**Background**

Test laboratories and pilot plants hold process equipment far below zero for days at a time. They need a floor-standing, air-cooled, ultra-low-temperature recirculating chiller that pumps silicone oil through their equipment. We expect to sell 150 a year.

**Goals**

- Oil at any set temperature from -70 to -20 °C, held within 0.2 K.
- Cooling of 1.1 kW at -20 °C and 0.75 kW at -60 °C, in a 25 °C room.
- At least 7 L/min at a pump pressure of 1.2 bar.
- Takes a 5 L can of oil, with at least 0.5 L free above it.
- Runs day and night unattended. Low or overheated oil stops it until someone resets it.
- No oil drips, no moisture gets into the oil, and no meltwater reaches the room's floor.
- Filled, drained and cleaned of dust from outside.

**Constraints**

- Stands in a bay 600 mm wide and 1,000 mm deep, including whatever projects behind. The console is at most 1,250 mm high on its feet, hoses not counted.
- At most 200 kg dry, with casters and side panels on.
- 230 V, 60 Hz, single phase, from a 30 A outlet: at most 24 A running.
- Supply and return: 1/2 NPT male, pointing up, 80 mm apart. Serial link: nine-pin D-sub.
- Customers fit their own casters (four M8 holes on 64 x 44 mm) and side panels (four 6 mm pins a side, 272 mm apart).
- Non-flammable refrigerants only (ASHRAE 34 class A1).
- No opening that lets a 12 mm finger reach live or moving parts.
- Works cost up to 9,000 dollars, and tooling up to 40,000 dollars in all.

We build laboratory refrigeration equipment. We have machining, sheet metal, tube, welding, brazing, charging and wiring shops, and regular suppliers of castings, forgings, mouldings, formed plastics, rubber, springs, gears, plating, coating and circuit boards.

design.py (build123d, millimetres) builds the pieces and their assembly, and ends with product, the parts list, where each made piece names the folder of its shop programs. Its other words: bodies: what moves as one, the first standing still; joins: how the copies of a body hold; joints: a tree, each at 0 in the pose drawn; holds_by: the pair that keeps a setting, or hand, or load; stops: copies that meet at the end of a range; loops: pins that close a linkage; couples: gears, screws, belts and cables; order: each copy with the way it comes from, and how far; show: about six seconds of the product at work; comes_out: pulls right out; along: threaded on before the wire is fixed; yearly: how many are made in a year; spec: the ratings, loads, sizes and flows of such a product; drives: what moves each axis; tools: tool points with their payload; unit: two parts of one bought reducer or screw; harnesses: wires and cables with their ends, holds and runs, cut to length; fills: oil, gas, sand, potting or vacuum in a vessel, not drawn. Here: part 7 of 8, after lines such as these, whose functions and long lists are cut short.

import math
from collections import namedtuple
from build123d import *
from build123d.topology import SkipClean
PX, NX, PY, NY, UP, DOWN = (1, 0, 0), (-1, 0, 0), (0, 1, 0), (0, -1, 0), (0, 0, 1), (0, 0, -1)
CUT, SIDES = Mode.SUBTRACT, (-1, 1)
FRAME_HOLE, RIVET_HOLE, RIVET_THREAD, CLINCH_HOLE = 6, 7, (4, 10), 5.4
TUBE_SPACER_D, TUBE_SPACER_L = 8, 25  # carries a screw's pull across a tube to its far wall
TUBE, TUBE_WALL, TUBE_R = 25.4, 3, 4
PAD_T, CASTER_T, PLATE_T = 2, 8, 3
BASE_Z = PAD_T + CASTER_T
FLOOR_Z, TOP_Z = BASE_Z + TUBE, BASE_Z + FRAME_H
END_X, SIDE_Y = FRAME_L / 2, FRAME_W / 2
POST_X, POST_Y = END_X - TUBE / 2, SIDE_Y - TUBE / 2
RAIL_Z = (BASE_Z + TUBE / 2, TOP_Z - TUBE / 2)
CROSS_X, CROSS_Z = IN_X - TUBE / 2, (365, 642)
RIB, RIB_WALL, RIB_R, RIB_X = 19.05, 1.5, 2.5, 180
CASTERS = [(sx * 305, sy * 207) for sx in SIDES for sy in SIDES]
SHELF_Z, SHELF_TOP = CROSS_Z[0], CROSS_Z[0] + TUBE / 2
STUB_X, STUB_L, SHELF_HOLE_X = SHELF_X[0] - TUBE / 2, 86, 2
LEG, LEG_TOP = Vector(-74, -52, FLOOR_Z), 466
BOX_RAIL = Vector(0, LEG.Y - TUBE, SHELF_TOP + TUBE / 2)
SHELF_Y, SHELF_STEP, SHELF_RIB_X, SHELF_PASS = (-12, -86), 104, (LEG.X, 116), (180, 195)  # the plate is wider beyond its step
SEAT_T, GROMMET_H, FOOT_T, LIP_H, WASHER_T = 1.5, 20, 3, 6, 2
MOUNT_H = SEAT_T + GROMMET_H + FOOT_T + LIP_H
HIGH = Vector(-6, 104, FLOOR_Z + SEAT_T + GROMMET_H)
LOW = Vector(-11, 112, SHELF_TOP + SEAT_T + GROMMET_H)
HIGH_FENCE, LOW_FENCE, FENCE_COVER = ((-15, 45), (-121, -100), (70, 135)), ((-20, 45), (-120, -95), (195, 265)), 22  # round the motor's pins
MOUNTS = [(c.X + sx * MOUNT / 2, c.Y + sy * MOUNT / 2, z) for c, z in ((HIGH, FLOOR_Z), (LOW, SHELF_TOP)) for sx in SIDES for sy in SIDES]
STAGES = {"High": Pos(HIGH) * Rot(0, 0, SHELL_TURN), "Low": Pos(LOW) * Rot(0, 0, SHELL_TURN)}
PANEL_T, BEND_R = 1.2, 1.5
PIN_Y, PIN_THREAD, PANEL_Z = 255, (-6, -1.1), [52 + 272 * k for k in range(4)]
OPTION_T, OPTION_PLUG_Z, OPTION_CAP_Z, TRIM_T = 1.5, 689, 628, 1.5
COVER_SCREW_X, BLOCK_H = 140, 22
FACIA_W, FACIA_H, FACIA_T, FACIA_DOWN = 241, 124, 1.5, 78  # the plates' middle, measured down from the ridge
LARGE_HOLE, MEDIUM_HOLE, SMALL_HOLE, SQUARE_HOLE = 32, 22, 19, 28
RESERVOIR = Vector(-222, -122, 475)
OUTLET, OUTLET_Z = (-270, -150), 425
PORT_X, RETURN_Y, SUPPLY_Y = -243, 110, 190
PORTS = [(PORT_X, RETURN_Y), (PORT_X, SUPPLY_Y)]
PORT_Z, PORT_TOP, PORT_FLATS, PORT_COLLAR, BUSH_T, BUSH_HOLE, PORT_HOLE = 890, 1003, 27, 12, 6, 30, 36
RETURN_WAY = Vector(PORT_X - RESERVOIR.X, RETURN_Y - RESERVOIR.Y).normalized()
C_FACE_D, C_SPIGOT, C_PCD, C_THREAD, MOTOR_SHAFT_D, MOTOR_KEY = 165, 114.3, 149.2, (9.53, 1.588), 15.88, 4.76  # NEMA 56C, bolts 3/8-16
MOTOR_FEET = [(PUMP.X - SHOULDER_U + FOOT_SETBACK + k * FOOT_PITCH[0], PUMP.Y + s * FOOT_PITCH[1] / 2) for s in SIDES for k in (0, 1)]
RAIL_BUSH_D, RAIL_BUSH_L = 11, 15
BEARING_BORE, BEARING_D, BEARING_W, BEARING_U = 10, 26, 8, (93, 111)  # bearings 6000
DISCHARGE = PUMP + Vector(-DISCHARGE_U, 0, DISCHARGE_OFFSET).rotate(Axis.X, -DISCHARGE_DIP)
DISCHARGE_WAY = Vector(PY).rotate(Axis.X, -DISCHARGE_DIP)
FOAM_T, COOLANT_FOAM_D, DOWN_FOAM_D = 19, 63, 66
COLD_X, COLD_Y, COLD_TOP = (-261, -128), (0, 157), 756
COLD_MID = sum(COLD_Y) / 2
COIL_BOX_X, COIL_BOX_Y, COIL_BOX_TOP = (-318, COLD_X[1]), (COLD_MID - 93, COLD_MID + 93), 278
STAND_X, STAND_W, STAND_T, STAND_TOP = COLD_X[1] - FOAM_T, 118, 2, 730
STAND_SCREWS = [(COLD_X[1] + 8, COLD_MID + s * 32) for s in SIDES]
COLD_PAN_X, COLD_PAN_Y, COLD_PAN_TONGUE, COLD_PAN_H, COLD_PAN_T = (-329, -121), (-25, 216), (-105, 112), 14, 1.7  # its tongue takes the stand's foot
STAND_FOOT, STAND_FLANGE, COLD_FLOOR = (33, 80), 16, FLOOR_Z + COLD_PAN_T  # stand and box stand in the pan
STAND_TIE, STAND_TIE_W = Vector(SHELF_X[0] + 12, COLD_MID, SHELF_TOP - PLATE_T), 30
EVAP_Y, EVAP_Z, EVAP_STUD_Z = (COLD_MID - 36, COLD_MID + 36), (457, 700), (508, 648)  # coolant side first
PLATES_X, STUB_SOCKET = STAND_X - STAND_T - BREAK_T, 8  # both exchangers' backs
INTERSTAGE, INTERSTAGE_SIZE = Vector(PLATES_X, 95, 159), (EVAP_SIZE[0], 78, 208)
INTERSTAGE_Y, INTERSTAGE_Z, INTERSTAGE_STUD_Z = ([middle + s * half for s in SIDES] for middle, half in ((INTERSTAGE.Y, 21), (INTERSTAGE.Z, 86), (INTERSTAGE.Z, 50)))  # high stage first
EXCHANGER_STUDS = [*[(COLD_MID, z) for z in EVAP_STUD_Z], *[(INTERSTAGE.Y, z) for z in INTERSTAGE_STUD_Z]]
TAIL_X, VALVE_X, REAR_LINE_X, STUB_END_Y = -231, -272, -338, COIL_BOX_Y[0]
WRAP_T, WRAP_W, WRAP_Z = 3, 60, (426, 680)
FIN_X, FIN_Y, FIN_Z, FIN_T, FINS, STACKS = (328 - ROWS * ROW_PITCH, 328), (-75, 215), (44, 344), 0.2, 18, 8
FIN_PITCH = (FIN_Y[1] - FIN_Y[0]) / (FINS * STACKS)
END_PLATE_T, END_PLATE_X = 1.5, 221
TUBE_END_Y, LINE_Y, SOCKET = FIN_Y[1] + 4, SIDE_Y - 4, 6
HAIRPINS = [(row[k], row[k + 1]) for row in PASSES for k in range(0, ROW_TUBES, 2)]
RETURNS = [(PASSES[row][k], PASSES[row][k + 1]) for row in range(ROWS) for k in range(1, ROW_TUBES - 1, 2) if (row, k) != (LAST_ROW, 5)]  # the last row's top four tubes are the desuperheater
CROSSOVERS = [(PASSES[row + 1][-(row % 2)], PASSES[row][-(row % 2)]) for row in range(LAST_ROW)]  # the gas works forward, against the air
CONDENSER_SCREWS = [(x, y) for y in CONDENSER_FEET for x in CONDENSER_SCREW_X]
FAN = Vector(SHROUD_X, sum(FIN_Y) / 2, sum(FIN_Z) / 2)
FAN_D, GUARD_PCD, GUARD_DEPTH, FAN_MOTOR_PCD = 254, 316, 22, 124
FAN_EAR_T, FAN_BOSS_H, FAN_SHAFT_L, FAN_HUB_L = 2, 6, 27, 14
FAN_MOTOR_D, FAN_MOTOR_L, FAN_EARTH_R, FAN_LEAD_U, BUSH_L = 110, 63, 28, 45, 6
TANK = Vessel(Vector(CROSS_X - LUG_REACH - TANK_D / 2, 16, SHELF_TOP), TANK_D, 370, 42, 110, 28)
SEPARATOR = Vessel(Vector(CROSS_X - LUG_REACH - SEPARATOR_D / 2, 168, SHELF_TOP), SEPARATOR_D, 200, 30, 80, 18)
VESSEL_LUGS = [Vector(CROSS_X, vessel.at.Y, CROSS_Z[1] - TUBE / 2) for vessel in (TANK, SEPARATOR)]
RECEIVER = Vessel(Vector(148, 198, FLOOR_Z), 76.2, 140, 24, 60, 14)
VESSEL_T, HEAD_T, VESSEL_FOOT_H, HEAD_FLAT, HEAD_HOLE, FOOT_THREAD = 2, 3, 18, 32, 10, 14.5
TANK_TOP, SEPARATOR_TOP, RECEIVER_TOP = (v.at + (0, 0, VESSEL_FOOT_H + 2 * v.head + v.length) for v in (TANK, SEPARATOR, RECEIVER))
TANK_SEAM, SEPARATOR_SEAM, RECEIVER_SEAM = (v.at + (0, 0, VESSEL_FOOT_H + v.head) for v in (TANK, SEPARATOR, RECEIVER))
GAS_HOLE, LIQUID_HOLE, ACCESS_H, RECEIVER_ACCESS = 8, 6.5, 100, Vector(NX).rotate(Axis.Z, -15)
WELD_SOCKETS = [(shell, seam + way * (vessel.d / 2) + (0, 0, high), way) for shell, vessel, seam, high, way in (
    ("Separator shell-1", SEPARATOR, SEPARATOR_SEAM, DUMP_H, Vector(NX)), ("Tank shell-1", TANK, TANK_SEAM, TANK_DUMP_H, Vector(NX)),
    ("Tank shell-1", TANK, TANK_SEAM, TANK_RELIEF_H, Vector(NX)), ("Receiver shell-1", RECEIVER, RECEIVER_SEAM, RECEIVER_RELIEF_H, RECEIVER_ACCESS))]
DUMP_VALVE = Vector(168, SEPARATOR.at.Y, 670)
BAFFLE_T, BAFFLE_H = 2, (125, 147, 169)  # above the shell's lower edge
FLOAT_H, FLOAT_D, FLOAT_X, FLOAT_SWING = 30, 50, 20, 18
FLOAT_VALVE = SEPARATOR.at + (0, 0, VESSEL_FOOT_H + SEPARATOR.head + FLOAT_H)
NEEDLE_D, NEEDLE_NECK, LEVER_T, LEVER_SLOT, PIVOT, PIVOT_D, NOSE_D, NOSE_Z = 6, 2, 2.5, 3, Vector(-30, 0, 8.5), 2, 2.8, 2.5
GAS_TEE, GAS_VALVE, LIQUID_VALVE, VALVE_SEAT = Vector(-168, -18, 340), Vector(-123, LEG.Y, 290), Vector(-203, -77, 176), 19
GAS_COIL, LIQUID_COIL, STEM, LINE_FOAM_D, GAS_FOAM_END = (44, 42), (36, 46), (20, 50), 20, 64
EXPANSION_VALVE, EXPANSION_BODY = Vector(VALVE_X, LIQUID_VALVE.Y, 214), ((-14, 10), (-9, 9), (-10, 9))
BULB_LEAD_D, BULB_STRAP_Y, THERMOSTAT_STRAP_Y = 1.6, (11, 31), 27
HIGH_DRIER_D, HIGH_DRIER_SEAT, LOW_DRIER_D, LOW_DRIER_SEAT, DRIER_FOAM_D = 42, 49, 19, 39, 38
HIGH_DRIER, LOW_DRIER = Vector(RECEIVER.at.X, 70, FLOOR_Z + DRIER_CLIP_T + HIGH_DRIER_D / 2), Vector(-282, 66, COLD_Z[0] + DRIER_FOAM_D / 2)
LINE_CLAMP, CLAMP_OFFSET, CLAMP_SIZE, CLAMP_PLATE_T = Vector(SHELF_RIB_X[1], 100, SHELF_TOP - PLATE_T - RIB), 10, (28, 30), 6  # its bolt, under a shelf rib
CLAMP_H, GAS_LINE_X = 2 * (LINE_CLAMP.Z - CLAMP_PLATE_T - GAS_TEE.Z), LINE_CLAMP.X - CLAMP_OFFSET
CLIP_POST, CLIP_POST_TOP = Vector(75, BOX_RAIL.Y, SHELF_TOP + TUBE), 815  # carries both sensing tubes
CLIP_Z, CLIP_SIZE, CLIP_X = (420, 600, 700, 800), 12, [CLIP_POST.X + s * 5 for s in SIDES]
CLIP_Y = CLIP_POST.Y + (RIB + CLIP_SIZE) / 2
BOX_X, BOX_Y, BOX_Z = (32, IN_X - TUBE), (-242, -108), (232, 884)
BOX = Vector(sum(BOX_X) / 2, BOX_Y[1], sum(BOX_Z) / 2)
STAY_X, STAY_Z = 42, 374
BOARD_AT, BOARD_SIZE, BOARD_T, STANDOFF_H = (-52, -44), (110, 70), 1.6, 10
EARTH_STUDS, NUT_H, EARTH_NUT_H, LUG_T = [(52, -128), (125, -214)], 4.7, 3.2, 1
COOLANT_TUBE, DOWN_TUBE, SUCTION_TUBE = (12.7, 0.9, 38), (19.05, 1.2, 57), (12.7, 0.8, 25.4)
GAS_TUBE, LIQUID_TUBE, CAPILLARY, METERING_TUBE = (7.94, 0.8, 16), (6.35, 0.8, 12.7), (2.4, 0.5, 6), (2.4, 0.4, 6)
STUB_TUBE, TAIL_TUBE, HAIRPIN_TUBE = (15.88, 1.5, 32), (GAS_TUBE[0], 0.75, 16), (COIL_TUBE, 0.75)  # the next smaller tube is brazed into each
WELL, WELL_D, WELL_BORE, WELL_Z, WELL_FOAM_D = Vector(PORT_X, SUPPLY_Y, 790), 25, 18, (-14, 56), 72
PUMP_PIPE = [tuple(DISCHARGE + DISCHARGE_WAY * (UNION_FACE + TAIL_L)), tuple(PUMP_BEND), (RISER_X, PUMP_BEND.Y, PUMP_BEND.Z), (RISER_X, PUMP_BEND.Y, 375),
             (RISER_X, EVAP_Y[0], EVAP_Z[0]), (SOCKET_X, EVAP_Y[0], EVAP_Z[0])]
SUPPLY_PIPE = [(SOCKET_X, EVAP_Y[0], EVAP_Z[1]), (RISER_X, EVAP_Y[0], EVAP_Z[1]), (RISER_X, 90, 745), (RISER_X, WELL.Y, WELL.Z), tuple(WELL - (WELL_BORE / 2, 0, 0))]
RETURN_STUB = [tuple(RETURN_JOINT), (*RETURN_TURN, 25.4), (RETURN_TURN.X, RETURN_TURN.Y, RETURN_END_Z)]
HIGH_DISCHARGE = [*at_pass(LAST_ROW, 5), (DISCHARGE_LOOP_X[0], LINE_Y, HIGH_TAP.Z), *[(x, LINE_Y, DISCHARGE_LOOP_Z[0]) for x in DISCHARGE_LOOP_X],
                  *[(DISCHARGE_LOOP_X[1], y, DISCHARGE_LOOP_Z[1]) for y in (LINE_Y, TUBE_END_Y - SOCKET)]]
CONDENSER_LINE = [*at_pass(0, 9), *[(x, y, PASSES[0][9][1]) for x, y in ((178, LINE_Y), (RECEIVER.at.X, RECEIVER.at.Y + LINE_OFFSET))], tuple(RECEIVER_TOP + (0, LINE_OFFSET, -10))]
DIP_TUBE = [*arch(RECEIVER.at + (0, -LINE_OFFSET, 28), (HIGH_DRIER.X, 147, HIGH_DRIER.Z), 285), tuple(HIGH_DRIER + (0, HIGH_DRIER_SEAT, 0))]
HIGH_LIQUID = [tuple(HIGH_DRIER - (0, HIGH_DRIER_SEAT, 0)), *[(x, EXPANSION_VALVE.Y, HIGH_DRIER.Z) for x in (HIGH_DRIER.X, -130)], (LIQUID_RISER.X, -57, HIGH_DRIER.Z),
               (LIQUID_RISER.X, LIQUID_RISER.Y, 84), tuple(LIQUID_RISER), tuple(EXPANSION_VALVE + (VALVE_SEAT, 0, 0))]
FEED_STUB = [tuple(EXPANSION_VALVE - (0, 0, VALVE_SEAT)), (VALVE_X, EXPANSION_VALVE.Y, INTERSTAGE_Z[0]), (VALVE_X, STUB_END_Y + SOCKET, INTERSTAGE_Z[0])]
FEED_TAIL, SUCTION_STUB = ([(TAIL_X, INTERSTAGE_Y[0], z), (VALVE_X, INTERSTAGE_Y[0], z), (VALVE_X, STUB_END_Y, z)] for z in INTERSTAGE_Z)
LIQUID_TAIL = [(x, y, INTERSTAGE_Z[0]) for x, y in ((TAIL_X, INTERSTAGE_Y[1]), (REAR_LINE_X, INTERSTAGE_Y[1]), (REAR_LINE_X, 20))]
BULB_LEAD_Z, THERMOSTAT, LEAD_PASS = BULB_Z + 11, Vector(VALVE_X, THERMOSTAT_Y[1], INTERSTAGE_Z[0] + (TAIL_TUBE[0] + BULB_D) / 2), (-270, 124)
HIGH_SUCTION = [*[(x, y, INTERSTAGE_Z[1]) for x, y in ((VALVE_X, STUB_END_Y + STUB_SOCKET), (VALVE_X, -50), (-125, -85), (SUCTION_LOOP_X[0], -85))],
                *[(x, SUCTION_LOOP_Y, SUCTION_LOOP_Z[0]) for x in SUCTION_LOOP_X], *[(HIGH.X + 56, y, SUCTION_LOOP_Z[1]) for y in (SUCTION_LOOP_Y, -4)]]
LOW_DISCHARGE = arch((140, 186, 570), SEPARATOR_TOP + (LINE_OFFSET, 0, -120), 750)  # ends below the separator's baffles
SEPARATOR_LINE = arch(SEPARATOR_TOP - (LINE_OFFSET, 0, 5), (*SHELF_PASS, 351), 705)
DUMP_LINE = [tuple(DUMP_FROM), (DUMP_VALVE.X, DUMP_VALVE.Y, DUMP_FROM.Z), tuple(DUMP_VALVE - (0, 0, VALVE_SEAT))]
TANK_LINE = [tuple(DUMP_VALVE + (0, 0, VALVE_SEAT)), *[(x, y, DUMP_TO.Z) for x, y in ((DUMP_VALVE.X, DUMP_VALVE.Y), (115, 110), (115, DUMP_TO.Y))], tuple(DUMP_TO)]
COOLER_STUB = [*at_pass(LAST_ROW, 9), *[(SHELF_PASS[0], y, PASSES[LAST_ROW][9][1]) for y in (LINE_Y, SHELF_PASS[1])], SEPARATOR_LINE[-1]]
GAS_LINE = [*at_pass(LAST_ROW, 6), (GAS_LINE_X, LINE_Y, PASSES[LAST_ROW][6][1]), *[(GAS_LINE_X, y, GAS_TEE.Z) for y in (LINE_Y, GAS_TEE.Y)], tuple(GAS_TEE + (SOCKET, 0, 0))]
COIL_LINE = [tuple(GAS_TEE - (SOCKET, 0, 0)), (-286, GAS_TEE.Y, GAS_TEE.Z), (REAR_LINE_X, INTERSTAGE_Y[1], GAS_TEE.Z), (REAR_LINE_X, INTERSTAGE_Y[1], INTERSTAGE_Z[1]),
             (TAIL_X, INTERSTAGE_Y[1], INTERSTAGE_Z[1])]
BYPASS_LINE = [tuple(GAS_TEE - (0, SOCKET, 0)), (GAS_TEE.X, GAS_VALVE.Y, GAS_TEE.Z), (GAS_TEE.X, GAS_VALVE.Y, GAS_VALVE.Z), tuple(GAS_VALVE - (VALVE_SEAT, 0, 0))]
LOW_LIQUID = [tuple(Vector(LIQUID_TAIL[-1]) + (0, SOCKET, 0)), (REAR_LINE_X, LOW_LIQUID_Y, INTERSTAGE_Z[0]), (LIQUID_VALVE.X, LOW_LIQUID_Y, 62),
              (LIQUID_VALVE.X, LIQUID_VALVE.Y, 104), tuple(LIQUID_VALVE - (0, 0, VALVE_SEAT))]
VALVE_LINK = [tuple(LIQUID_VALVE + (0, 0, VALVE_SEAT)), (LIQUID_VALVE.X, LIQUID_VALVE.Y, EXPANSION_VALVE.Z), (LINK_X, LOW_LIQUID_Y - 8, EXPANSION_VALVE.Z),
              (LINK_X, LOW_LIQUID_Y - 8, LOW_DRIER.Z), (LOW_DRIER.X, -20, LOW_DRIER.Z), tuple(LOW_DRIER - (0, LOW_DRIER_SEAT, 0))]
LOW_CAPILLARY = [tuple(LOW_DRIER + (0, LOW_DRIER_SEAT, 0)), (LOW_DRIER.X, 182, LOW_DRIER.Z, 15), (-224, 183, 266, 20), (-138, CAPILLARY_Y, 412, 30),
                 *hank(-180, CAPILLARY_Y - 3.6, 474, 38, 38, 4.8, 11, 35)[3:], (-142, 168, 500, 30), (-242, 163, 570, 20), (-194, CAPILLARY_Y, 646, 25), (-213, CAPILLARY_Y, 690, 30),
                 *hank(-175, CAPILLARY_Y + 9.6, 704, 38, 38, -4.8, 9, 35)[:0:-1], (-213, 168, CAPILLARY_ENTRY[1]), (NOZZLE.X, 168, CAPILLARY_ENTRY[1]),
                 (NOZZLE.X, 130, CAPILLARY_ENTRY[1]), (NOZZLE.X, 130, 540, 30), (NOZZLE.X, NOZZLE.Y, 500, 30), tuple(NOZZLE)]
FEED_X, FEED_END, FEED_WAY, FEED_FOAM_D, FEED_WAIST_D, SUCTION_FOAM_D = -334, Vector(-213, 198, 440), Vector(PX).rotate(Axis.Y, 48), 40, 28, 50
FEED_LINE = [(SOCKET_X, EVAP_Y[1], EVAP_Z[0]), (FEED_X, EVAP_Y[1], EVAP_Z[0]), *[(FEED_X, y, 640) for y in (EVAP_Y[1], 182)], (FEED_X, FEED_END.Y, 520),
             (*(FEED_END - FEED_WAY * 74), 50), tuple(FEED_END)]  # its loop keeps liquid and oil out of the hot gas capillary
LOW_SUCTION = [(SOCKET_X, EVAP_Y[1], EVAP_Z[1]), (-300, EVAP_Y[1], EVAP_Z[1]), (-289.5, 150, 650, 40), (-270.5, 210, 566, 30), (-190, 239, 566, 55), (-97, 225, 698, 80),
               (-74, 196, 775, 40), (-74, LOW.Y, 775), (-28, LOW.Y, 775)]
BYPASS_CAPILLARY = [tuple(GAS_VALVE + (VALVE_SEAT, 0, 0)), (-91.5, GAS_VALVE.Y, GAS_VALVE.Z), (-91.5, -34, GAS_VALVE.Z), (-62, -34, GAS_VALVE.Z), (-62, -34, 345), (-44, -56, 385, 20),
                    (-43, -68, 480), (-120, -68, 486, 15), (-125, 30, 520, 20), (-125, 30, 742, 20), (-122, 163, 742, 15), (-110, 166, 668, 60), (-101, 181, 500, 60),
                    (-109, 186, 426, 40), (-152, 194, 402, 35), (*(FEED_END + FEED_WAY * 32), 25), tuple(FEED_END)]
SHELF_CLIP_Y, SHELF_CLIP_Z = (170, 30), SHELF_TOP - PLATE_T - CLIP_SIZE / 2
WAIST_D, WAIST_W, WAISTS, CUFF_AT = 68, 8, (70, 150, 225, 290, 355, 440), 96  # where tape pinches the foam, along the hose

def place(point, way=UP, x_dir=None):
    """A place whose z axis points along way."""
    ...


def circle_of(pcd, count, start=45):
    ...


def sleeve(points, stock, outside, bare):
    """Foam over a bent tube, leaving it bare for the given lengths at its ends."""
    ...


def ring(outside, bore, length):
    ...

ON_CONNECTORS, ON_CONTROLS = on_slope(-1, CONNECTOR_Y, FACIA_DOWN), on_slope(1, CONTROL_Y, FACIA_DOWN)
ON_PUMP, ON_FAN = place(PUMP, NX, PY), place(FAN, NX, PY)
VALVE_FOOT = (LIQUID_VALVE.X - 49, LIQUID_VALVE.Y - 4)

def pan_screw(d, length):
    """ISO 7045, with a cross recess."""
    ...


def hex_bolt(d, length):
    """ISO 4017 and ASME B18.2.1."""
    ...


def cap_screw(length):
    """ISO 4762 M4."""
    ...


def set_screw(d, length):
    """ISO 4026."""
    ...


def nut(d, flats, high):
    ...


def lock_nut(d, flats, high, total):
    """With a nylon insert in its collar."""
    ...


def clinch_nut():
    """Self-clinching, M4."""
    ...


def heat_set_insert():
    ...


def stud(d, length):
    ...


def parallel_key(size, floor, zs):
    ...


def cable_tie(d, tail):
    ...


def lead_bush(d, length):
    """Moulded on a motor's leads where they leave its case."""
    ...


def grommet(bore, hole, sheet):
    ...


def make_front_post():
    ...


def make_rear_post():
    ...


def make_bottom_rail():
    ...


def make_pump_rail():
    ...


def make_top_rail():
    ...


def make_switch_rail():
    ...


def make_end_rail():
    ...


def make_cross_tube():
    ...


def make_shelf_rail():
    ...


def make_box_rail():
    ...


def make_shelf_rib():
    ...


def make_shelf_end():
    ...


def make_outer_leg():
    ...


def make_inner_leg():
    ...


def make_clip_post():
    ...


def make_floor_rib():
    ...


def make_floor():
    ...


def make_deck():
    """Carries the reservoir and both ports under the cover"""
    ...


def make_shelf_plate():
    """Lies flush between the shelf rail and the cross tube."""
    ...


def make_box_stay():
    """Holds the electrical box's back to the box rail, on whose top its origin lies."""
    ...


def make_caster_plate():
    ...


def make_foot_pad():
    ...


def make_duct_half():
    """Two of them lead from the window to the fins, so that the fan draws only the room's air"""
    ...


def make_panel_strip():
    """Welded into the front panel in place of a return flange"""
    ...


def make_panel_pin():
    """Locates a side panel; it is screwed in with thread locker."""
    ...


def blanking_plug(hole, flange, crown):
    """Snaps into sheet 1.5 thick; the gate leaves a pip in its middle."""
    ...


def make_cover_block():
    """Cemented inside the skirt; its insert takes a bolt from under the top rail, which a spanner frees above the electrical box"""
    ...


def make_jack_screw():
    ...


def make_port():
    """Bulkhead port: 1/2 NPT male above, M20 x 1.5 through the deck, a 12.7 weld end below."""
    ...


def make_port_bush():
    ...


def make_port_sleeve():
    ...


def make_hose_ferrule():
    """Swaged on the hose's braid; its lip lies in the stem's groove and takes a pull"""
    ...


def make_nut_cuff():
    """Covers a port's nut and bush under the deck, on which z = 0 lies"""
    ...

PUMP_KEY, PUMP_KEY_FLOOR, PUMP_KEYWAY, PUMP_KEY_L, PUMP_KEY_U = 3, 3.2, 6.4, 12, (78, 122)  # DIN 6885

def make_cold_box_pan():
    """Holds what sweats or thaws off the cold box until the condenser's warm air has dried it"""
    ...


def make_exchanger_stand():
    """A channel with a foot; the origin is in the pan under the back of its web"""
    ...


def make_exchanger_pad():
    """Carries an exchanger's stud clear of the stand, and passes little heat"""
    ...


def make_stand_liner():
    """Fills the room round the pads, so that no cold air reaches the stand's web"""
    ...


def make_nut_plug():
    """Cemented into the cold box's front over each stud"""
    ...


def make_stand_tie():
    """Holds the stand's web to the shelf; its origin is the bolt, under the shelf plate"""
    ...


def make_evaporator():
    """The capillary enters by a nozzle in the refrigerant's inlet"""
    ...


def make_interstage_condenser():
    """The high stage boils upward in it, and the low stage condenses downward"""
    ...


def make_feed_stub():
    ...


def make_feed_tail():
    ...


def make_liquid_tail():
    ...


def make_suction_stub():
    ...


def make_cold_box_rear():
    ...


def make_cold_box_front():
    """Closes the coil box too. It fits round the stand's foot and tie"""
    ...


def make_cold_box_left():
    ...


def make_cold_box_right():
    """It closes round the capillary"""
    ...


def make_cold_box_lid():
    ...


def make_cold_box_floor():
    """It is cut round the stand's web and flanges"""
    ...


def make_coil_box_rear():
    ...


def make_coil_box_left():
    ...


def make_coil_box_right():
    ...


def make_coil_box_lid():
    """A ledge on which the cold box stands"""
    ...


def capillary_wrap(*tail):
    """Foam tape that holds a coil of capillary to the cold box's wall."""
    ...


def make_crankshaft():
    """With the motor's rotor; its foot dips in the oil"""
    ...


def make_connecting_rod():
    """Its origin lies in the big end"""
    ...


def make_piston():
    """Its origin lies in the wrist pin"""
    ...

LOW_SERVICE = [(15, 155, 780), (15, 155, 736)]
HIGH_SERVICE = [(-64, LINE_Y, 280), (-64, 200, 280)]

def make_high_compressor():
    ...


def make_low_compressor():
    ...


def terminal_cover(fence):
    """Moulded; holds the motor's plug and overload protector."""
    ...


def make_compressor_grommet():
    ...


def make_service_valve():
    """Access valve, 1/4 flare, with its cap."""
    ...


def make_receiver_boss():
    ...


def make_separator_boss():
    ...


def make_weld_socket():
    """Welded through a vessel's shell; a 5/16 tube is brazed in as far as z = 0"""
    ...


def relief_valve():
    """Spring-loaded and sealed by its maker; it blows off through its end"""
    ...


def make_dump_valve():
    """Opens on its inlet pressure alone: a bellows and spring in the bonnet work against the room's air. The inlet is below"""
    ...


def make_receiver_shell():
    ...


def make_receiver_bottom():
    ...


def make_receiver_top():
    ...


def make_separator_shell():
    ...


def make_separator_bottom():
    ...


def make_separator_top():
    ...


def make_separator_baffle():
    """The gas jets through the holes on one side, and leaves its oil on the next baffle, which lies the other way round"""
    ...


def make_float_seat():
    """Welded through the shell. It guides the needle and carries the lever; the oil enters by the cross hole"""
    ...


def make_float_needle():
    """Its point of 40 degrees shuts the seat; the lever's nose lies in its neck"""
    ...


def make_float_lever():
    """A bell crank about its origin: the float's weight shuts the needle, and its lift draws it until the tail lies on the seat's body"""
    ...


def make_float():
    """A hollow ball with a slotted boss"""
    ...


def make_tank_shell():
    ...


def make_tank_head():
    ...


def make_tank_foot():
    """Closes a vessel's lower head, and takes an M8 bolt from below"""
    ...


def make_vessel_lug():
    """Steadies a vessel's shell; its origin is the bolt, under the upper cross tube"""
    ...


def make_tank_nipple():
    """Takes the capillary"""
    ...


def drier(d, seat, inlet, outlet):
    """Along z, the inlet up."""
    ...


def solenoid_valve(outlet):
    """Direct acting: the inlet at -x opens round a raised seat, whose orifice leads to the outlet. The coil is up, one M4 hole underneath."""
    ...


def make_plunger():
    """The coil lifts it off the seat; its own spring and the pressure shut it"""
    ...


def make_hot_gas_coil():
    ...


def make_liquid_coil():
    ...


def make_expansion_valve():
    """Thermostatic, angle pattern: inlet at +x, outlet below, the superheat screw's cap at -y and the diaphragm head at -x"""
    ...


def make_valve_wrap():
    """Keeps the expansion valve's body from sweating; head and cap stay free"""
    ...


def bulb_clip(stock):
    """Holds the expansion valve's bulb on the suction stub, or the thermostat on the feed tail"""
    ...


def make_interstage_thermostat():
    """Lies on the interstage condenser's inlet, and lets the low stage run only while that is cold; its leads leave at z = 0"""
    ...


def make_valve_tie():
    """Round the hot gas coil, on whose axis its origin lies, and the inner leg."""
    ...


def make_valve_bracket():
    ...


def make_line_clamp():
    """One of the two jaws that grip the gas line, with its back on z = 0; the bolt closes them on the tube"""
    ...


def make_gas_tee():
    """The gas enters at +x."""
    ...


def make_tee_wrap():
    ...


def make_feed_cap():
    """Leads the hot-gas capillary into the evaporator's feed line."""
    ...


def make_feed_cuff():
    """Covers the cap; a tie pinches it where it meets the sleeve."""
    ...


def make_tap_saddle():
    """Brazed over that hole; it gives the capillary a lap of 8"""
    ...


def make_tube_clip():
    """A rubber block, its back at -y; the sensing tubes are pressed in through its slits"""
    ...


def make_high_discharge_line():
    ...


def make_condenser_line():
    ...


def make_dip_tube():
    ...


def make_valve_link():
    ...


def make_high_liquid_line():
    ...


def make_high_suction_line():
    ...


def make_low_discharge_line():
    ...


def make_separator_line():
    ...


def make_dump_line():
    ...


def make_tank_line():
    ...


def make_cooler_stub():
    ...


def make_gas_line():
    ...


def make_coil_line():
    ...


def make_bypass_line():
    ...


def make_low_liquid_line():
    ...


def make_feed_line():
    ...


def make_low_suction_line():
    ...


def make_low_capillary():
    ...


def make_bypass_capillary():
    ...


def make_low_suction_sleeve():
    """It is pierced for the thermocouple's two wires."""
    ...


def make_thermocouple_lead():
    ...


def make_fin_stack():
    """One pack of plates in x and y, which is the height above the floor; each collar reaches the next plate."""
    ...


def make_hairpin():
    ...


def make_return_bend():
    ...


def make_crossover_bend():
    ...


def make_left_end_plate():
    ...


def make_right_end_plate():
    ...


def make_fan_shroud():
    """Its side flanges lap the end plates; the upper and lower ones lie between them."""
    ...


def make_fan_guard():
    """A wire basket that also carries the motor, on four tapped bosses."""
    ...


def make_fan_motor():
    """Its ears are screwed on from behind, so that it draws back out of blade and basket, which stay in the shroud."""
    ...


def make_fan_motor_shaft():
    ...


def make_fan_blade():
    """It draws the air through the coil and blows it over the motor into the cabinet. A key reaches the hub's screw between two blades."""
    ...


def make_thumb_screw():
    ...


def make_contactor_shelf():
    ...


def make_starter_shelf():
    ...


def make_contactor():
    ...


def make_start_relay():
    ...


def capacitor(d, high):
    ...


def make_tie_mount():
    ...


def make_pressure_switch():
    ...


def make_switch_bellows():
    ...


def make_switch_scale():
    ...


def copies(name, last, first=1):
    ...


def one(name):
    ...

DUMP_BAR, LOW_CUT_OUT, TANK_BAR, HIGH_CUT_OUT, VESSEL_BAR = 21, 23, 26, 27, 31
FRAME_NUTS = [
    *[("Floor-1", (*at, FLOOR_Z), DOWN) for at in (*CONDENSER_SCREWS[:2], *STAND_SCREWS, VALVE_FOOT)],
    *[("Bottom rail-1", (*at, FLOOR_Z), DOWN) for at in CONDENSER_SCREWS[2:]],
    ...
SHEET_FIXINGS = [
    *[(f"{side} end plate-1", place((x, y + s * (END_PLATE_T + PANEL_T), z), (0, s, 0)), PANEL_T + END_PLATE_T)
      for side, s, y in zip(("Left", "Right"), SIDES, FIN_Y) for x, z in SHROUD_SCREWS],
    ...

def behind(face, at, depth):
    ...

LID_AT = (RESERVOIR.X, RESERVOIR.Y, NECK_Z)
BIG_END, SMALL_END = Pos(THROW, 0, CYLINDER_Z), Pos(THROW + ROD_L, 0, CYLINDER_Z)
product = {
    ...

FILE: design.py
    "spec": {
        "grams": 177000,
        "volts": 230, "watts": 4100, "range_c": [-80, -10], "bar": 1.5, "rpm": 3450,  # watts from the mains; it cools with about 1.3 kW at -20 C and 0.85 kW at -60 C
        "mates": [[f"Port-{k + 1}", "1/2 NPT male", [x, y, PORT_TOP], UP] for k, (x, y) in enumerate(PORTS)],
        "wetted": [one(name) for name in ("Reservoir shell", "Reservoir bottom", "Outlet stub", "Union body", "Bellows", "Down pipe", "Inlet tee", "Pump casing", "Impeller", "Back plate",
                                          "Pump shaft", "Bearing spacer", "Can", "Inner magnet", "Discharge nipple", "Union tail", "Hose stem", "Drain hose", "Drain valve", "Drain plug",
                                          *copies("Bearing outer ring", 2), *copies("Bearing inner ring", 2), *copies("Pump key", 2), *copies("Shaft nut", 2),
                                          "Circlip", "Can seal", "Casing seal", "Inlet gasket", "Discharge gasket", "Level switch", "Level float", "Level gasket", "Probe well",
                                          "Pump pipe", "Evaporator", "Supply pipe", "Probe fitting", "Probe", "Port-1", "Port-2", "Loop hose", "Return pipe", "Return stub")],
        "meets": ["silicone oil"],
        "loads": [{"in": "Tank shell-1", "bar": TANK_BAR}, {"in": "Separator shell-1", "bar": VESSEL_BAR}, {"in": "Receiver shell-1", "bar": VESSEL_BAR}, {"in": "Pump casing-1", "bar": 1.5}],
        "flows": [{"of": "silicone oil", "bar": 1.5, "in": [*OUTLET, RESERVOIR.Z], "out": PUMP_PIPE[-1], "bore": 10},  # the evaporator's thirteen channels lead on to the next
                  {"of": "silicone oil", "bar": 1.5, "in": SUPPLY_PIPE[0], "out": [PORT_X, SUPPLY_Y, PORT_TOP - 5], "bore": 10},
                  {"of": "silicone oil", "bar": 1.5, "in": [PORT_X, RETURN_Y, PORT_TOP - 5], "out": Vector(RETURN_STUB[-1]) + (0, 0, 5), "bore": 10}],
    },
}

if __name__ == "__main__":
    def between(a, b, share=0.5, x_dir=None):
        """A place on the straight from a to b."""
        a, b = Vector(*tuple(a)[:3]), Vector(*tuple(b)[:3])
        return place(a + (b - a) * share, b - a, x_dir)

    def across(ends, y, way):
        """A place for a U between two condenser passes."""
        a, b = (Vector(x, y, z) for x, z in ends)
        return place((a + b) / 2, way, b - a)

    def on_discharge(length):
        return place(DISCHARGE + DISCHARGE_WAY * length, DISCHARGE_WAY, DISCHARGE_WAY.cross(Vector(PX)))

    def on_left(x, y, z):
        return place((x, y, z), NY, PX)

    front_post, rear_post, end_rail, cross_tube, shelf_rib = make_front_post(), make_rear_post(), make_end_rail(), make_cross_tube(), make_shelf_rib()
    floor_rib, caster_plate, foot_pad, panel_strip, panel_pin = make_floor_rib(), make_caster_plate(), make_foot_pad(), make_panel_strip(), make_panel_pin()
    cover_block, port, port_bush, port_sleeve, tank_head = make_cover_block(), make_port(), make_port_bush(), make_port_sleeve(), make_tank_head()
    fin_stack, hairpin, return_bend, mount, service_valve = make_fin_stack(), make_hairpin(), make_return_bend(), make_compressor_grommet(), make_service_valve()
    contactor_shelf, starter_shelf, contactor, start_relay = make_contactor_shelf(), make_starter_shelf(), make_contactor(), make_start_relay()
    pressure_switch, switch_scale, thumb_screw, jack_screw = make_pressure_switch(), make_switch_scale(), make_thumb_screw(), make_jack_screw()
    run_capacitor, start_capacitor, box_grommet, medium_plug = capacitor(50, 100), capacitor(44, 85), grommet(22, 28, PANEL_T), blanking_plug(MEDIUM_HOLE, 27, 20)
    outer_ring, inner_ring = ring(BEARING_D, 15.7, BEARING_W), ring(15.1, BEARING_BORE, BEARING_W)
    pump_key, shaft_nut = parallel_key(PUMP_KEY, PUMP_KEY_FLOOR, (0, PUMP_KEY_L)), nut(8, 13, 8)
    seat_washer, mount_washer, standoff, hose_tape = ring(38, 8.4, SEAT_T), ring(24, 8.4, WASHER_T), ring(4.2, 3, STANDOFF_H), ring(WAIST_D + 3, WAIST_D, WAIST_W)
    front_screw, frame_screw, long_screw, screw_m4, plate_screw = pan_screw(5, 35), pan_screw(5, 12), pan_screw(5, 16), pan_screw(4, 8), pan_screw(4, 12)
    board_screw, cover_screw, casing_screw = pan_screw(3, 6), hex_bolt(5, 35), cap_screw(40)
    floor_bolt, bracket_bolt, short_bolt, foot_bolt, flange_bolt = (hex_bolt(*size) for size in ((5, 12), (5, 16), (8, 45), (8, 16), (C_THREAD[0], 19)))

    earth_nut, nut_m5, nut_m6, weld_nut, port_nut = (nut(*size) for size in ((4, 7, EARTH_NUT_H), (5, 8, NUT_H), (6, 10, 6), (8, 14, 6.5), (20, 30, 10)))
    nut_m4, nut_m8, frame_nut = lock_nut(4, 7, 3.2, 5), lock_nut(8, 13, 6.8, 9.2), ring(RIVET_HOLE, 5, RIVET_THREAD[1])
    tube_spacer, option_spacer = ring(TUBE_SPACER_D, 5.3, TUBE_SPACER_L), ring(8, 4.3, TRIM_T)
    clinch, rail_bush, plate_stud, tie_mount = clinch_nut(), ring(RAIL_BUSH_D, 8, RAIL_BUSH_L), stud(4, 12), make_tie_mount()
    tank_foot, baffle, bulb_strap, switch_bellows = make_tank_foot(), make_separator_baffle(), bulb_clip(STUB_TUBE), make_switch_bellows()
    thermocouple_lead, plug_insert, plunger, vessel_lug = make_thermocouple_lead(), ring(3.6, 1.8, 2.7), make_plunger(), make_vessel_lug()
    crankshaft, connecting_rod, piston = make_crankshaft(), make_connecting_rod(), make_piston()
    crossover_bend, duct_half, weld_socket, tap_saddle, tube_clip = make_crossover_bend(), make_duct_half(), make_weld_socket(), make_tap_saddle(), make_tube_clip()
    cover_insert, hose_ferrule, nut_cuff = heat_set_insert(), make_hose_ferrule(), make_nut_cuff()
    line_clamp, exchanger_pad, nut_plug = make_line_clamp(), make_exchanger_pad(), make_nut_plug()

    rear_face, front_face = ON_CONNECTORS * Pos(0, 0, FACIA_T), ON_CONTROLS * Pos(0, 0, FACIA_T)
    reservoir, lid = place(RESERVOIR, UP, RETURN_WAY), Pos(LID_AT)
    front_spacers = [place((END_X - TUBE_WALL, s * POST_Y, z), NX) for s in SIDES for z in PANEL_Z]
    cover_spacers = [place((x, s * POST_Y, TOP_Z - TUBE_WALL), DOWN) for s in SIDES for x in (-COVER_SCREW_X, COVER_SCREW_X)]
    box_front, fan_motor, fan_hub = on_left(BOX.X, BOX_Y[0], BOX.Z), ON_FAN * Pos(0, 0, GUARD_DEPTH), ON_FAN * Pos(0, 0, -4)
    on_probe, under_clamp = place(WELL + (0, 0, WELL_Z[0]), DOWN), place(LINE_CLAMP - (0, 0, CLAMP_PLATE_T + CLAMP_H), DOWN)
    feed_end, on_needle = place(FEED_END, FEED_WAY, PY), place(FLOAT_VALVE, PX, PY)

    assembly = Compound(children=[
        Pos(0, 0, FLOOR_Z) * make_floor(),  # Floor-1
        *[Pos(POST_X, s * POST_Y, BASE_Z) * front_post for s in SIDES],  # Front post
        *[Pos(-POST_X, s * POST_Y, BASE_Z) * rear_post for s in SIDES],  # Rear post
        Pos(0, -POST_Y, RAIL_Z[0]) * make_pump_rail(),  # Pump rail-1
        Pos(0, POST_Y, RAIL_Z[0]) * make_bottom_rail(),  # Bottom rail-1
        Pos(0, -POST_Y, RAIL_Z[1]) * make_switch_rail(),  # Switch rail-1
        Pos(0, POST_Y, RAIL_Z[1]) * make_top_rail(),  # Top rail-1
        *[Pos(s * POST_X, 0, z) * end_rail for z in RAIL_Z for s in SIDES],  # End rail
        *[Pos(CROSS_X, 0, z) * cross_tube for z in CROSS_Z],  # Cross tube
        Pos(0, POST_Y, SHELF_Z) * make_shelf_rail(),  # Shelf rail-1
        Pos(STUB_X, POST_Y, SHELF_Z) * make_shelf_end(),  # Shelf end-1
        Pos(STUB_X, POST_Y, FLOOR_Z) * make_outer_leg(),  # Outer leg-1
        Pos(LEG) * make_inner_leg(),  # Inner leg-1
        Pos(BOX_RAIL) * make_box_rail(),  # Box rail-1
        Pos(CLIP_POST) * make_clip_post(),  # Clip post-1
        *[Pos(CLIP_POST.X, CLIP_Y, z) * tube_clip for z in CLIP_Z],  # Tube clip
        *[place((CLIP_POST.X, y, SHELF_CLIP_Z), PY, PX) * tube_clip for y in SHELF_CLIP_Y],  # Tube clip
        *[Pos(x, 0, SHELF_TOP - PLATE_T - RIB / 2) * shelf_rib for x in SHELF_RIB_X],  # Shelf rib
        *[Pos(s * RIB_X, 0, FLOOR_Z - PLATE_T - RIB / 2) * floor_rib for s in SIDES],  # Floor rib
        Pos(0, 0, TOP_Z) * make_deck(),  # Deck-1
        Pos(0, 0, SHELF_TOP) * make_shelf_plate(),  # Shelf plate-1
        Pos(STAY_X, BOX.Y, SHELF_TOP + TUBE) * make_box_stay(),  # Box stay-1
        *[Pos(x, y, PAD_T) * caster_plate for x, y in CASTERS],  # Caster plate
        *[Pos(x, y) * foot_pad for x, y in CASTERS],  # Foot pad
        *[place((*at[:2], FLOOR_Z - PLATE_T), DOWN) * weld_nut for at in MOUNTS[:4] + MOTOR_FEET[2:]],  # Weld nut
        *[place((x, y, z - PLATE_T), DOWN) * weld_nut for x, y, z in MOUNTS[4:]],  # Weld nut
        *[place((*at, FLOOR_Z), DOWN) * rail_bush for at in MOTOR_FEET[:2]],  # Rail bush
        *[place(mouth, way) * frame_nut for _, mouth, way in FRAME_NUTS],  # Frame nut
        *[at * tube_spacer for at in front_spacers + cover_spacers],  # Tube spacer
        *[head * screw_m4 for _, head, _ in SHEET_FIXINGS],  # Sheet screw
        *[behind(head, (0, 0), grip) * clinch for _, head, grip in SHEET_FIXINGS],  # Clinch nut

        *[place((0, FIN_Y[1] - FIN_PITCH * FINS * k, 0), NY, PX) * fin_stack for k in range(STACKS)],  # Fin stack
        Pos(0, FIN_Y[0], FLOOR_Z) * make_left_end_plate(),  # Left end plate-1
        Pos(0, FIN_Y[1], FLOOR_Z) * make_right_end_plate(),  # Right end plate-1
        *[across(ends, TUBE_END_Y, NY) * hairpin for ends in HAIRPINS],  # Hairpin
        *[across(ends, TUBE_END_Y - SOCKET, PY) * return_bend for ends in RETURNS],  # Return bend
        *[across(ends, TUBE_END_Y - SOCKET, PY) * crossover_bend for ends in CROSSOVERS],  # Crossover bend
        place(FAN, PX, PY) * make_fan_shroud(),  # Fan shroud-1
        ON_FAN * make_fan_guard(),  # Fan guard-1
        fan_motor * make_fan_motor(),  # Fan motor-1
        fan_motor * make_fan_motor_shaft(),  # Fan motor shaft-1
        fan_motor * place((2 - FAN_MOTOR_D / 2, 0, FAN_LEAD_U), NX) * lead_bush(12, BUSH_L + 2),  # Fan lead bush-1
        *[fan_motor * Pos(x, y, FAN_EAR_T) * screw_m4 for x, y in circle_of(FAN_MOTOR_PCD, 4)],  # Screw M4
        fan_motor * Pos(-FAN_EARTH_R, 0, FAN_MOTOR_L + LUG_T) * pan_screw(4, 6),  # Fan earth screw-1
        fan_hub * make_fan_blade(),  # Fan blade-1
        fan_hub * place((11.5, 0, FAN_HUB_L / 2), PX) * set_screw(5, 8),  # Fan screw-1
        *[Pos(x, y, FLOOR_Z + END_PLATE_T) * floor_bolt for x, y in CONDENSER_SCREWS],  # Floor bolt

        Pos(HIGH) * make_high_compressor(),  # High compressor-1
        Pos(LOW) * make_low_compressor(),  # Low compressor-1
        STAGES["High"] * crankshaft,  # High crankshaft-1
        STAGES["High"] * BIG_END * connecting_rod,  # High rod-1
        STAGES["High"] * SMALL_END * piston,  # High piston-1
        STAGES["Low"] * crankshaft,  # Low crankshaft-1
        STAGES["Low"] * BIG_END * connecting_rod,  # Low rod-1
        STAGES["Low"] * SMALL_END * piston,  # Low piston-1
        Pos(HIGH) * terminal_cover(HIGH_FENCE),  # High terminal cover-1
        Pos(LOW) * terminal_cover(LOW_FENCE),  # Low terminal cover-1
        *[Pos(at) * seat_washer for at in MOUNTS],  # Seat washer
        *[Pos(x, y, z + SEAT_T) * mount for x, y, z in MOUNTS],  # Compressor grommet
        *[Pos(x, y, z + MOUNT_H) * mount_washer for x, y, z in MOUNTS],  # Mount washer
        *[Pos(x, y, z + MOUNT_H + WASHER_T) * short_bolt for x, y, z in MOUNTS],  # Short mount bolt
        *[between(line[1], line[0], 0) * service_valve for line in (HIGH_SERVICE, LOW_SERVICE)],  # Service valve
        *[Pos(vessel.at) * tank_foot for vessel in (TANK, SEPARATOR, RECEIVER)],  # Tank foot
        place(TANK_SEAM, DOWN) * tank_head,  # Tank head-1
        Pos(TANK_SEAM) * make_tank_shell(),  # Tank shell-1
        Pos(TANK_SEAM + (0, 0, TANK.length)) * tank_head,  # Tank head-2
        Pos(TANK_TOP) * make_tank_nipple(),  # Tank nipple-1
        *[Pos(at) * vessel_lug for at in VESSEL_LUGS],  # Vessel lug
        place(SEPARATOR_SEAM, DOWN) * make_separator_bottom(),  # Separator bottom-1
        Pos(SEPARATOR_SEAM) * make_separator_shell(),  # Separator shell-1
        Pos(SEPARATOR_SEAM + (0, 0, SEPARATOR.length)) * make_separator_top(),  # Separator top-1
        Pos(SEPARATOR_TOP) * make_separator_boss(),  # Separator boss-1
        *[place(SEPARATOR_SEAM + (0, 0, h), (0, 0, s), (0, -s, 0)) * baffle for h, s in zip(BAFFLE_H, (1, -1, 1))],  # Separator baffle
        on_needle * make_float_seat(),  # Float seat-1
        on_needle * make_float_needle(),  # Float needle-1
        on_left(*(FLOAT_VALVE + PIVOT + (0, LEVER_T / 2, 0))) * make_float_lever(),  # Float lever-1
        place(FLOAT_VALVE + PIVOT - (0, 8, 0), PY) * stud(PIVOT_D, 16),  # Float pin-1
        Pos(FLOAT_VALVE + (FLOAT_X, 0, PIVOT.Z)) * make_float(),  # Float-1
        place(RECEIVER_SEAM, DOWN) * make_receiver_bottom(),  # Receiver bottom-1
        place(RECEIVER_SEAM, UP, -RECEIVER_ACCESS) * make_receiver_shell(),  # Receiver shell-1
        Pos(RECEIVER_SEAM + (0, 0, RECEIVER.length)) * make_receiver_top(),  # Receiver top-1
        place(RECEIVER_TOP, UP, PY) * make_receiver_boss(),  # Receiver boss-1
        *[place(seat, way) * weld_socket for _, seat, way in WELD_SOCKETS],  # Weld socket
        place(*WELD_SOCKETS[2][1:]) * relief_valve(),  # Tank relief valve-1
        place(*WELD_SOCKETS[3][1:]) * relief_valve(),  # Receiver relief valve-1
        Pos(DUMP_LINE[0]) * make_dump_line(),  # Dump line-1
        Pos(DUMP_VALVE) * make_dump_valve(),  # Dump valve-1
        Pos(TANK_LINE[0]) * make_tank_line(),  # Tank line-1
        *[place(seam + way * (vessel.d / 2 - 2 * VESSEL_T) + (0, 0, ACCESS_H), way) * service_valve
          for vessel, seam, way in ((SEPARATOR, SEPARATOR_SEAM, Vector(NX)), (RECEIVER, RECEIVER_SEAM, RECEIVER_ACCESS))],  # Service valve

        place((0, 0, FLOOR_Z + COLD_PAN_H), DOWN, PX) * make_cold_box_pan(),  # Cold box pan-1
        Pos(STAND_X, COLD_MID, COLD_FLOOR) * make_exchanger_stand(),  # Exchanger stand-1
        place((PLATES_X, 0, 0), PX, PY) * make_stand_liner(),  # Stand liner-1
        *[place((PLATES_X, y, z), PX, PY) * exchanger_pad for y, z in EXCHANGER_STUDS],  # Exchanger pad
        *[place((COLD_X[1], y, z), NX) * nut_plug for y, z in EXCHANGER_STUDS],  # Nut plug
        *[Pos(x, y, COLD_FLOOR + STAND_T) * floor_bolt for x, y in STAND_SCREWS],  # Floor bolt
        Pos(*VALVE_FOOT, FLOOR_Z + STAND_T) * floor_bolt,  # Floor bolt
        *[place(at - (0, 0, PLATE_T), DOWN) * floor_bolt for at in VESSEL_LUGS],  # Floor bolt
        Pos(STAND_TIE) * make_stand_tie(),  # Stand tie-1
        place(STAND_TIE - (0, 0, STAND_T), DOWN) * floor_bolt,  # Floor bolt
        Pos(PLATES_X, COLD_MID, sum(EVAP_Z) / 2) * make_evaporator(),  # Evaporator-1
        *[place((STAND_X, COLD_MID, z), PX) * nut_m6 for z in EVAP_STUD_Z],  # Nut M6
        Pos(INTERSTAGE) * make_interstage_condenser(),  # Interstage condenser-1
        *[place((STAND_X, INTERSTAGE.Y, z), PX) * nut_m6 for z in INTERSTAGE_STUD_Z],  # Nut M6
        Pos(FEED_TAIL[0]) * make_feed_tail(),  # Feed tail-1
        Pos(LIQUID_TAIL[0]) * make_liquid_tail(),  # Liquid tail-1
        Pos(FEED_STUB[0]) * make_feed_stub(),  # Feed stub-1
        Pos(FEED_STUB[0]) * sleeve(FEED_STUB, LIQUID_TUBE, LINE_FOAM_D, (SOCKET, FEED_STUB[-1][1] - COIL_BOX_Y[0])),  # Stub sleeve-1
        Pos(SUCTION_STUB[0]) * make_suction_stub(),  # Suction stub-1
        place((COLD_X[0], 0, 0), PX, PY) * make_cold_box_rear(),  # Cold box rear-1
        place((STAND_X, 0, 0), PX, PY) * make_cold_box_front(),  # Cold box front-1
        on_left(0, COLD_Y[0] + FOAM_T, 0) * make_cold_box_left(),  # Cold box left-1
        on_left(0, COLD_Y[1], 0) * make_cold_box_right(),  # Cold box right-1
        Pos(0, 0, COLD_TOP) * make_cold_box_lid(),  # Cold box lid-1
        Pos(0, 0, COLD_FLOOR) * make_cold_box_floor(),  # Cold box floor-1
        place((COIL_BOX_X[0], 0, 0), PX, PY) * make_coil_box_rear(),  # Coil box rear-1
        on_left(0, COIL_BOX_Y[0] + FOAM_T, 0) * make_coil_box_left(),  # Coil box left-1
        on_left(0, COIL_BOX_Y[1], 0) * make_coil_box_right(),  # Coil box right-1
        Pos(0, 0, COIL_BOX_TOP) * make_coil_box_lid(),  # Coil box lid-1

        Pos(HIGH_DISCHARGE[0]) * make_high_discharge_line(),  # High discharge line-1
        Pos(CONDENSER_LINE[0]) * make_condenser_line(),  # Condenser line-1
        Pos(DIP_TUBE[0]) * make_dip_tube(),  # Dip tube-1
        place(HIGH_DRIER, PY) * drier(HIGH_DRIER_D, HIGH_DRIER_SEAT, LIQUID_TUBE[0], LIQUID_TUBE[0]),  # High drier-1
        Pos(HIGH_LIQUID[0]) * make_high_liquid_line(),  # High liquid line-1
        Pos(HIGH_LIQUID[-3]) * sleeve(HIGH_LIQUID[-3:], LIQUID_TUBE, LINE_FOAM_D, (SOCKET, SOCKET)),  # Riser sleeve-1
        place(LIQUID_VALVE, PX, UP) * solenoid_valve(LIQUID_TUBE[0]),  # Liquid valve-1
        place(LIQUID_VALVE, PX, UP) * make_liquid_coil(),  # Liquid coil-1
        place(LIQUID_VALVE, PX, UP) * plunger,  # Liquid plunger-1
        Pos(LIQUID_VALVE.X - 12, LIQUID_VALVE.Y, FLOOR_Z) * make_valve_bracket(),  # Valve bracket-1
        place(LIQUID_VALVE - (14, 0, 0), NX) * screw_m4,  # Screw M4
        Pos(VALVE_LINK[0]) * make_valve_link(),  # Valve link-1
        Pos(VALVE_LINK[0]) * sleeve(VALVE_LINK, LIQUID_TUBE, LINE_FOAM_D, (SOCKET, SOCKET)),  # Link sleeve-1
        Pos(EXPANSION_VALVE) * make_expansion_valve(),  # Expansion valve-1
        Pos(EXPANSION_VALVE) * make_valve_wrap(),  # Valve wrap-1
        *[place((VALVE_X, y, INTERSTAGE_Z[1]), PY, UP) * bulb_strap for y in BULB_STRAP_Y],  # Bulb strap
        place(THERMOSTAT, NY) * make_interstage_thermostat(),  # Interstage thermostat-1
        place((VALVE_X, THERMOSTAT_STRAP_Y, INTERSTAGE_Z[0]), PY, UP) * bulb_clip(TAIL_TUBE),  # Thermostat strap-1
        Pos(HIGH_SUCTION[0]) * make_high_suction_line(),  # High suction line-1
        Pos(HIGH_SUCTION[0]) * sleeve(HIGH_SUCTION, SUCTION_TUBE, 38, (9, 12)),  # High suction sleeve-1
        Pos(LOW_DISCHARGE[0]) * make_low_discharge_line(),  # Low discharge line-1
        Pos(SEPARATOR_LINE[0]) * make_separator_line(),  # Separator line-1
        Pos(Vector(SEPARATOR_LINE[-1]) - (0, 0, SOCKET)) * ring(10, GAS_TUBE[0] + 0.1, 2 * SOCKET),  # Line coupling-1
        Pos(COOLER_STUB[0]) * make_cooler_stub(),  # Cooler stub-1
        Pos(GAS_LINE[0]) * make_gas_line(),  # Gas line-1
        place(GAS_TEE + (2 * SOCKET, 0, 0), PX) * ring(LINE_FOAM_D, GAS_TUBE[0] + 0.1, GAS_FOAM_END - GAS_TEE.X - 2 * SOCKET),  # Gas sleeve-1
        Pos(GAS_TEE) * make_gas_tee(),  # Gas tee-1
        Pos(GAS_TEE) * make_tee_wrap(),  # Tee wrap-1
        Pos(COIL_LINE[0]) * make_coil_line(),  # Coil line-1
        Pos(COIL_LINE[0]) * sleeve(COIL_LINE, LIQUID_TUBE, LINE_FOAM_D, (SOCKET, TAIL_X - COIL_BOX_X[0])),  # Coil sleeve-1

        Pos(BYPASS_LINE[0]) * make_bypass_line(),  # Bypass line-1
        Pos(BYPASS_LINE[0]) * sleeve(BYPASS_LINE, LIQUID_TUBE, LINE_FOAM_D, (SOCKET, SOCKET)),  # Bypass sleeve-1
        Pos(GAS_VALVE) * solenoid_valve(CAPILLARY[0]),  # Hot gas valve-1
        Pos(GAS_VALVE) * make_hot_gas_coil(),  # Hot gas coil-1
        Pos(GAS_VALVE) * plunger,  # Hot gas plunger-1
        Pos(GAS_VALVE + (0, 0, STEM[0] + 6)) * make_valve_tie(),  # Valve tie-1
        Pos(BYPASS_CAPILLARY[0]) * make_bypass_capillary(),  # Bypass capillary-1
        Pos(LOW_LIQUID[0]) * make_low_liquid_line(),  # Low liquid line-1
        Pos(LIQUID_TAIL[0]) * sleeve([LIQUID_TAIL[0], (*LIQUID_TAIL[1], TAIL_TUBE[2]), *LOW_LIQUID[1:]], LIQUID_TUBE, LINE_FOAM_D, (TAIL_X - COIL_BOX_X[0], SOCKET)),  # Liquid sleeve-1
        place(LOW_DRIER, NY) * drier(LOW_DRIER_D, LOW_DRIER_SEAT, LIQUID_TUBE[0], CAPILLARY[0]),  # Low drier-1
        place(LOW_DRIER - (0, LOW_DRIER_SEAT + SOCKET, 0), PY) * ring(DRIER_FOAM_D, LOW_DRIER_D, 2 * (LOW_DRIER_SEAT + SOCKET)),  # Drier sleeve-1
        Pos(LOW_CAPILLARY[0]) * make_low_capillary(),  # Low capillary-1
        Pos(0, 0, WRAP_Z[0]) * capillary_wrap((-124, 176), (-119, 192), (-106, 195)),  # Lower wrap-1
        Pos(0, 0, WRAP_Z[1]) * capillary_wrap((-102, 174)),  # Upper wrap-1
        feed_end * make_feed_cap(),  # Feed cap-1
        Pos(FEED_LINE[0]) * make_feed_line(),  # Feed line-1
        Pos(FEED_LINE[0]) * sleeve(FEED_LINE, SUCTION_TUBE, FEED_FOAM_D, (8, 34)),  # Feed sleeve-1
        feed_end * make_feed_cuff(),  # Feed cuff-1
        feed_end * Pos(0, 0, -17.5) * Rot(0, 0, 55) * cable_tie(FEED_WAIST_D, 1),  # Feed tie-1
        Pos(LOW_SUCTION[0]) * make_low_suction_line(),  # Low suction line-1
        Pos(LOW_SUCTION[0]) * make_low_suction_sleeve(),  # Low suction sleeve-1
        between(*LOW_SUCTION[2:4], 0.38) * ring(SUCTION_FOAM_D + 5, SUCTION_FOAM_D, 36),  # Suction tape-1
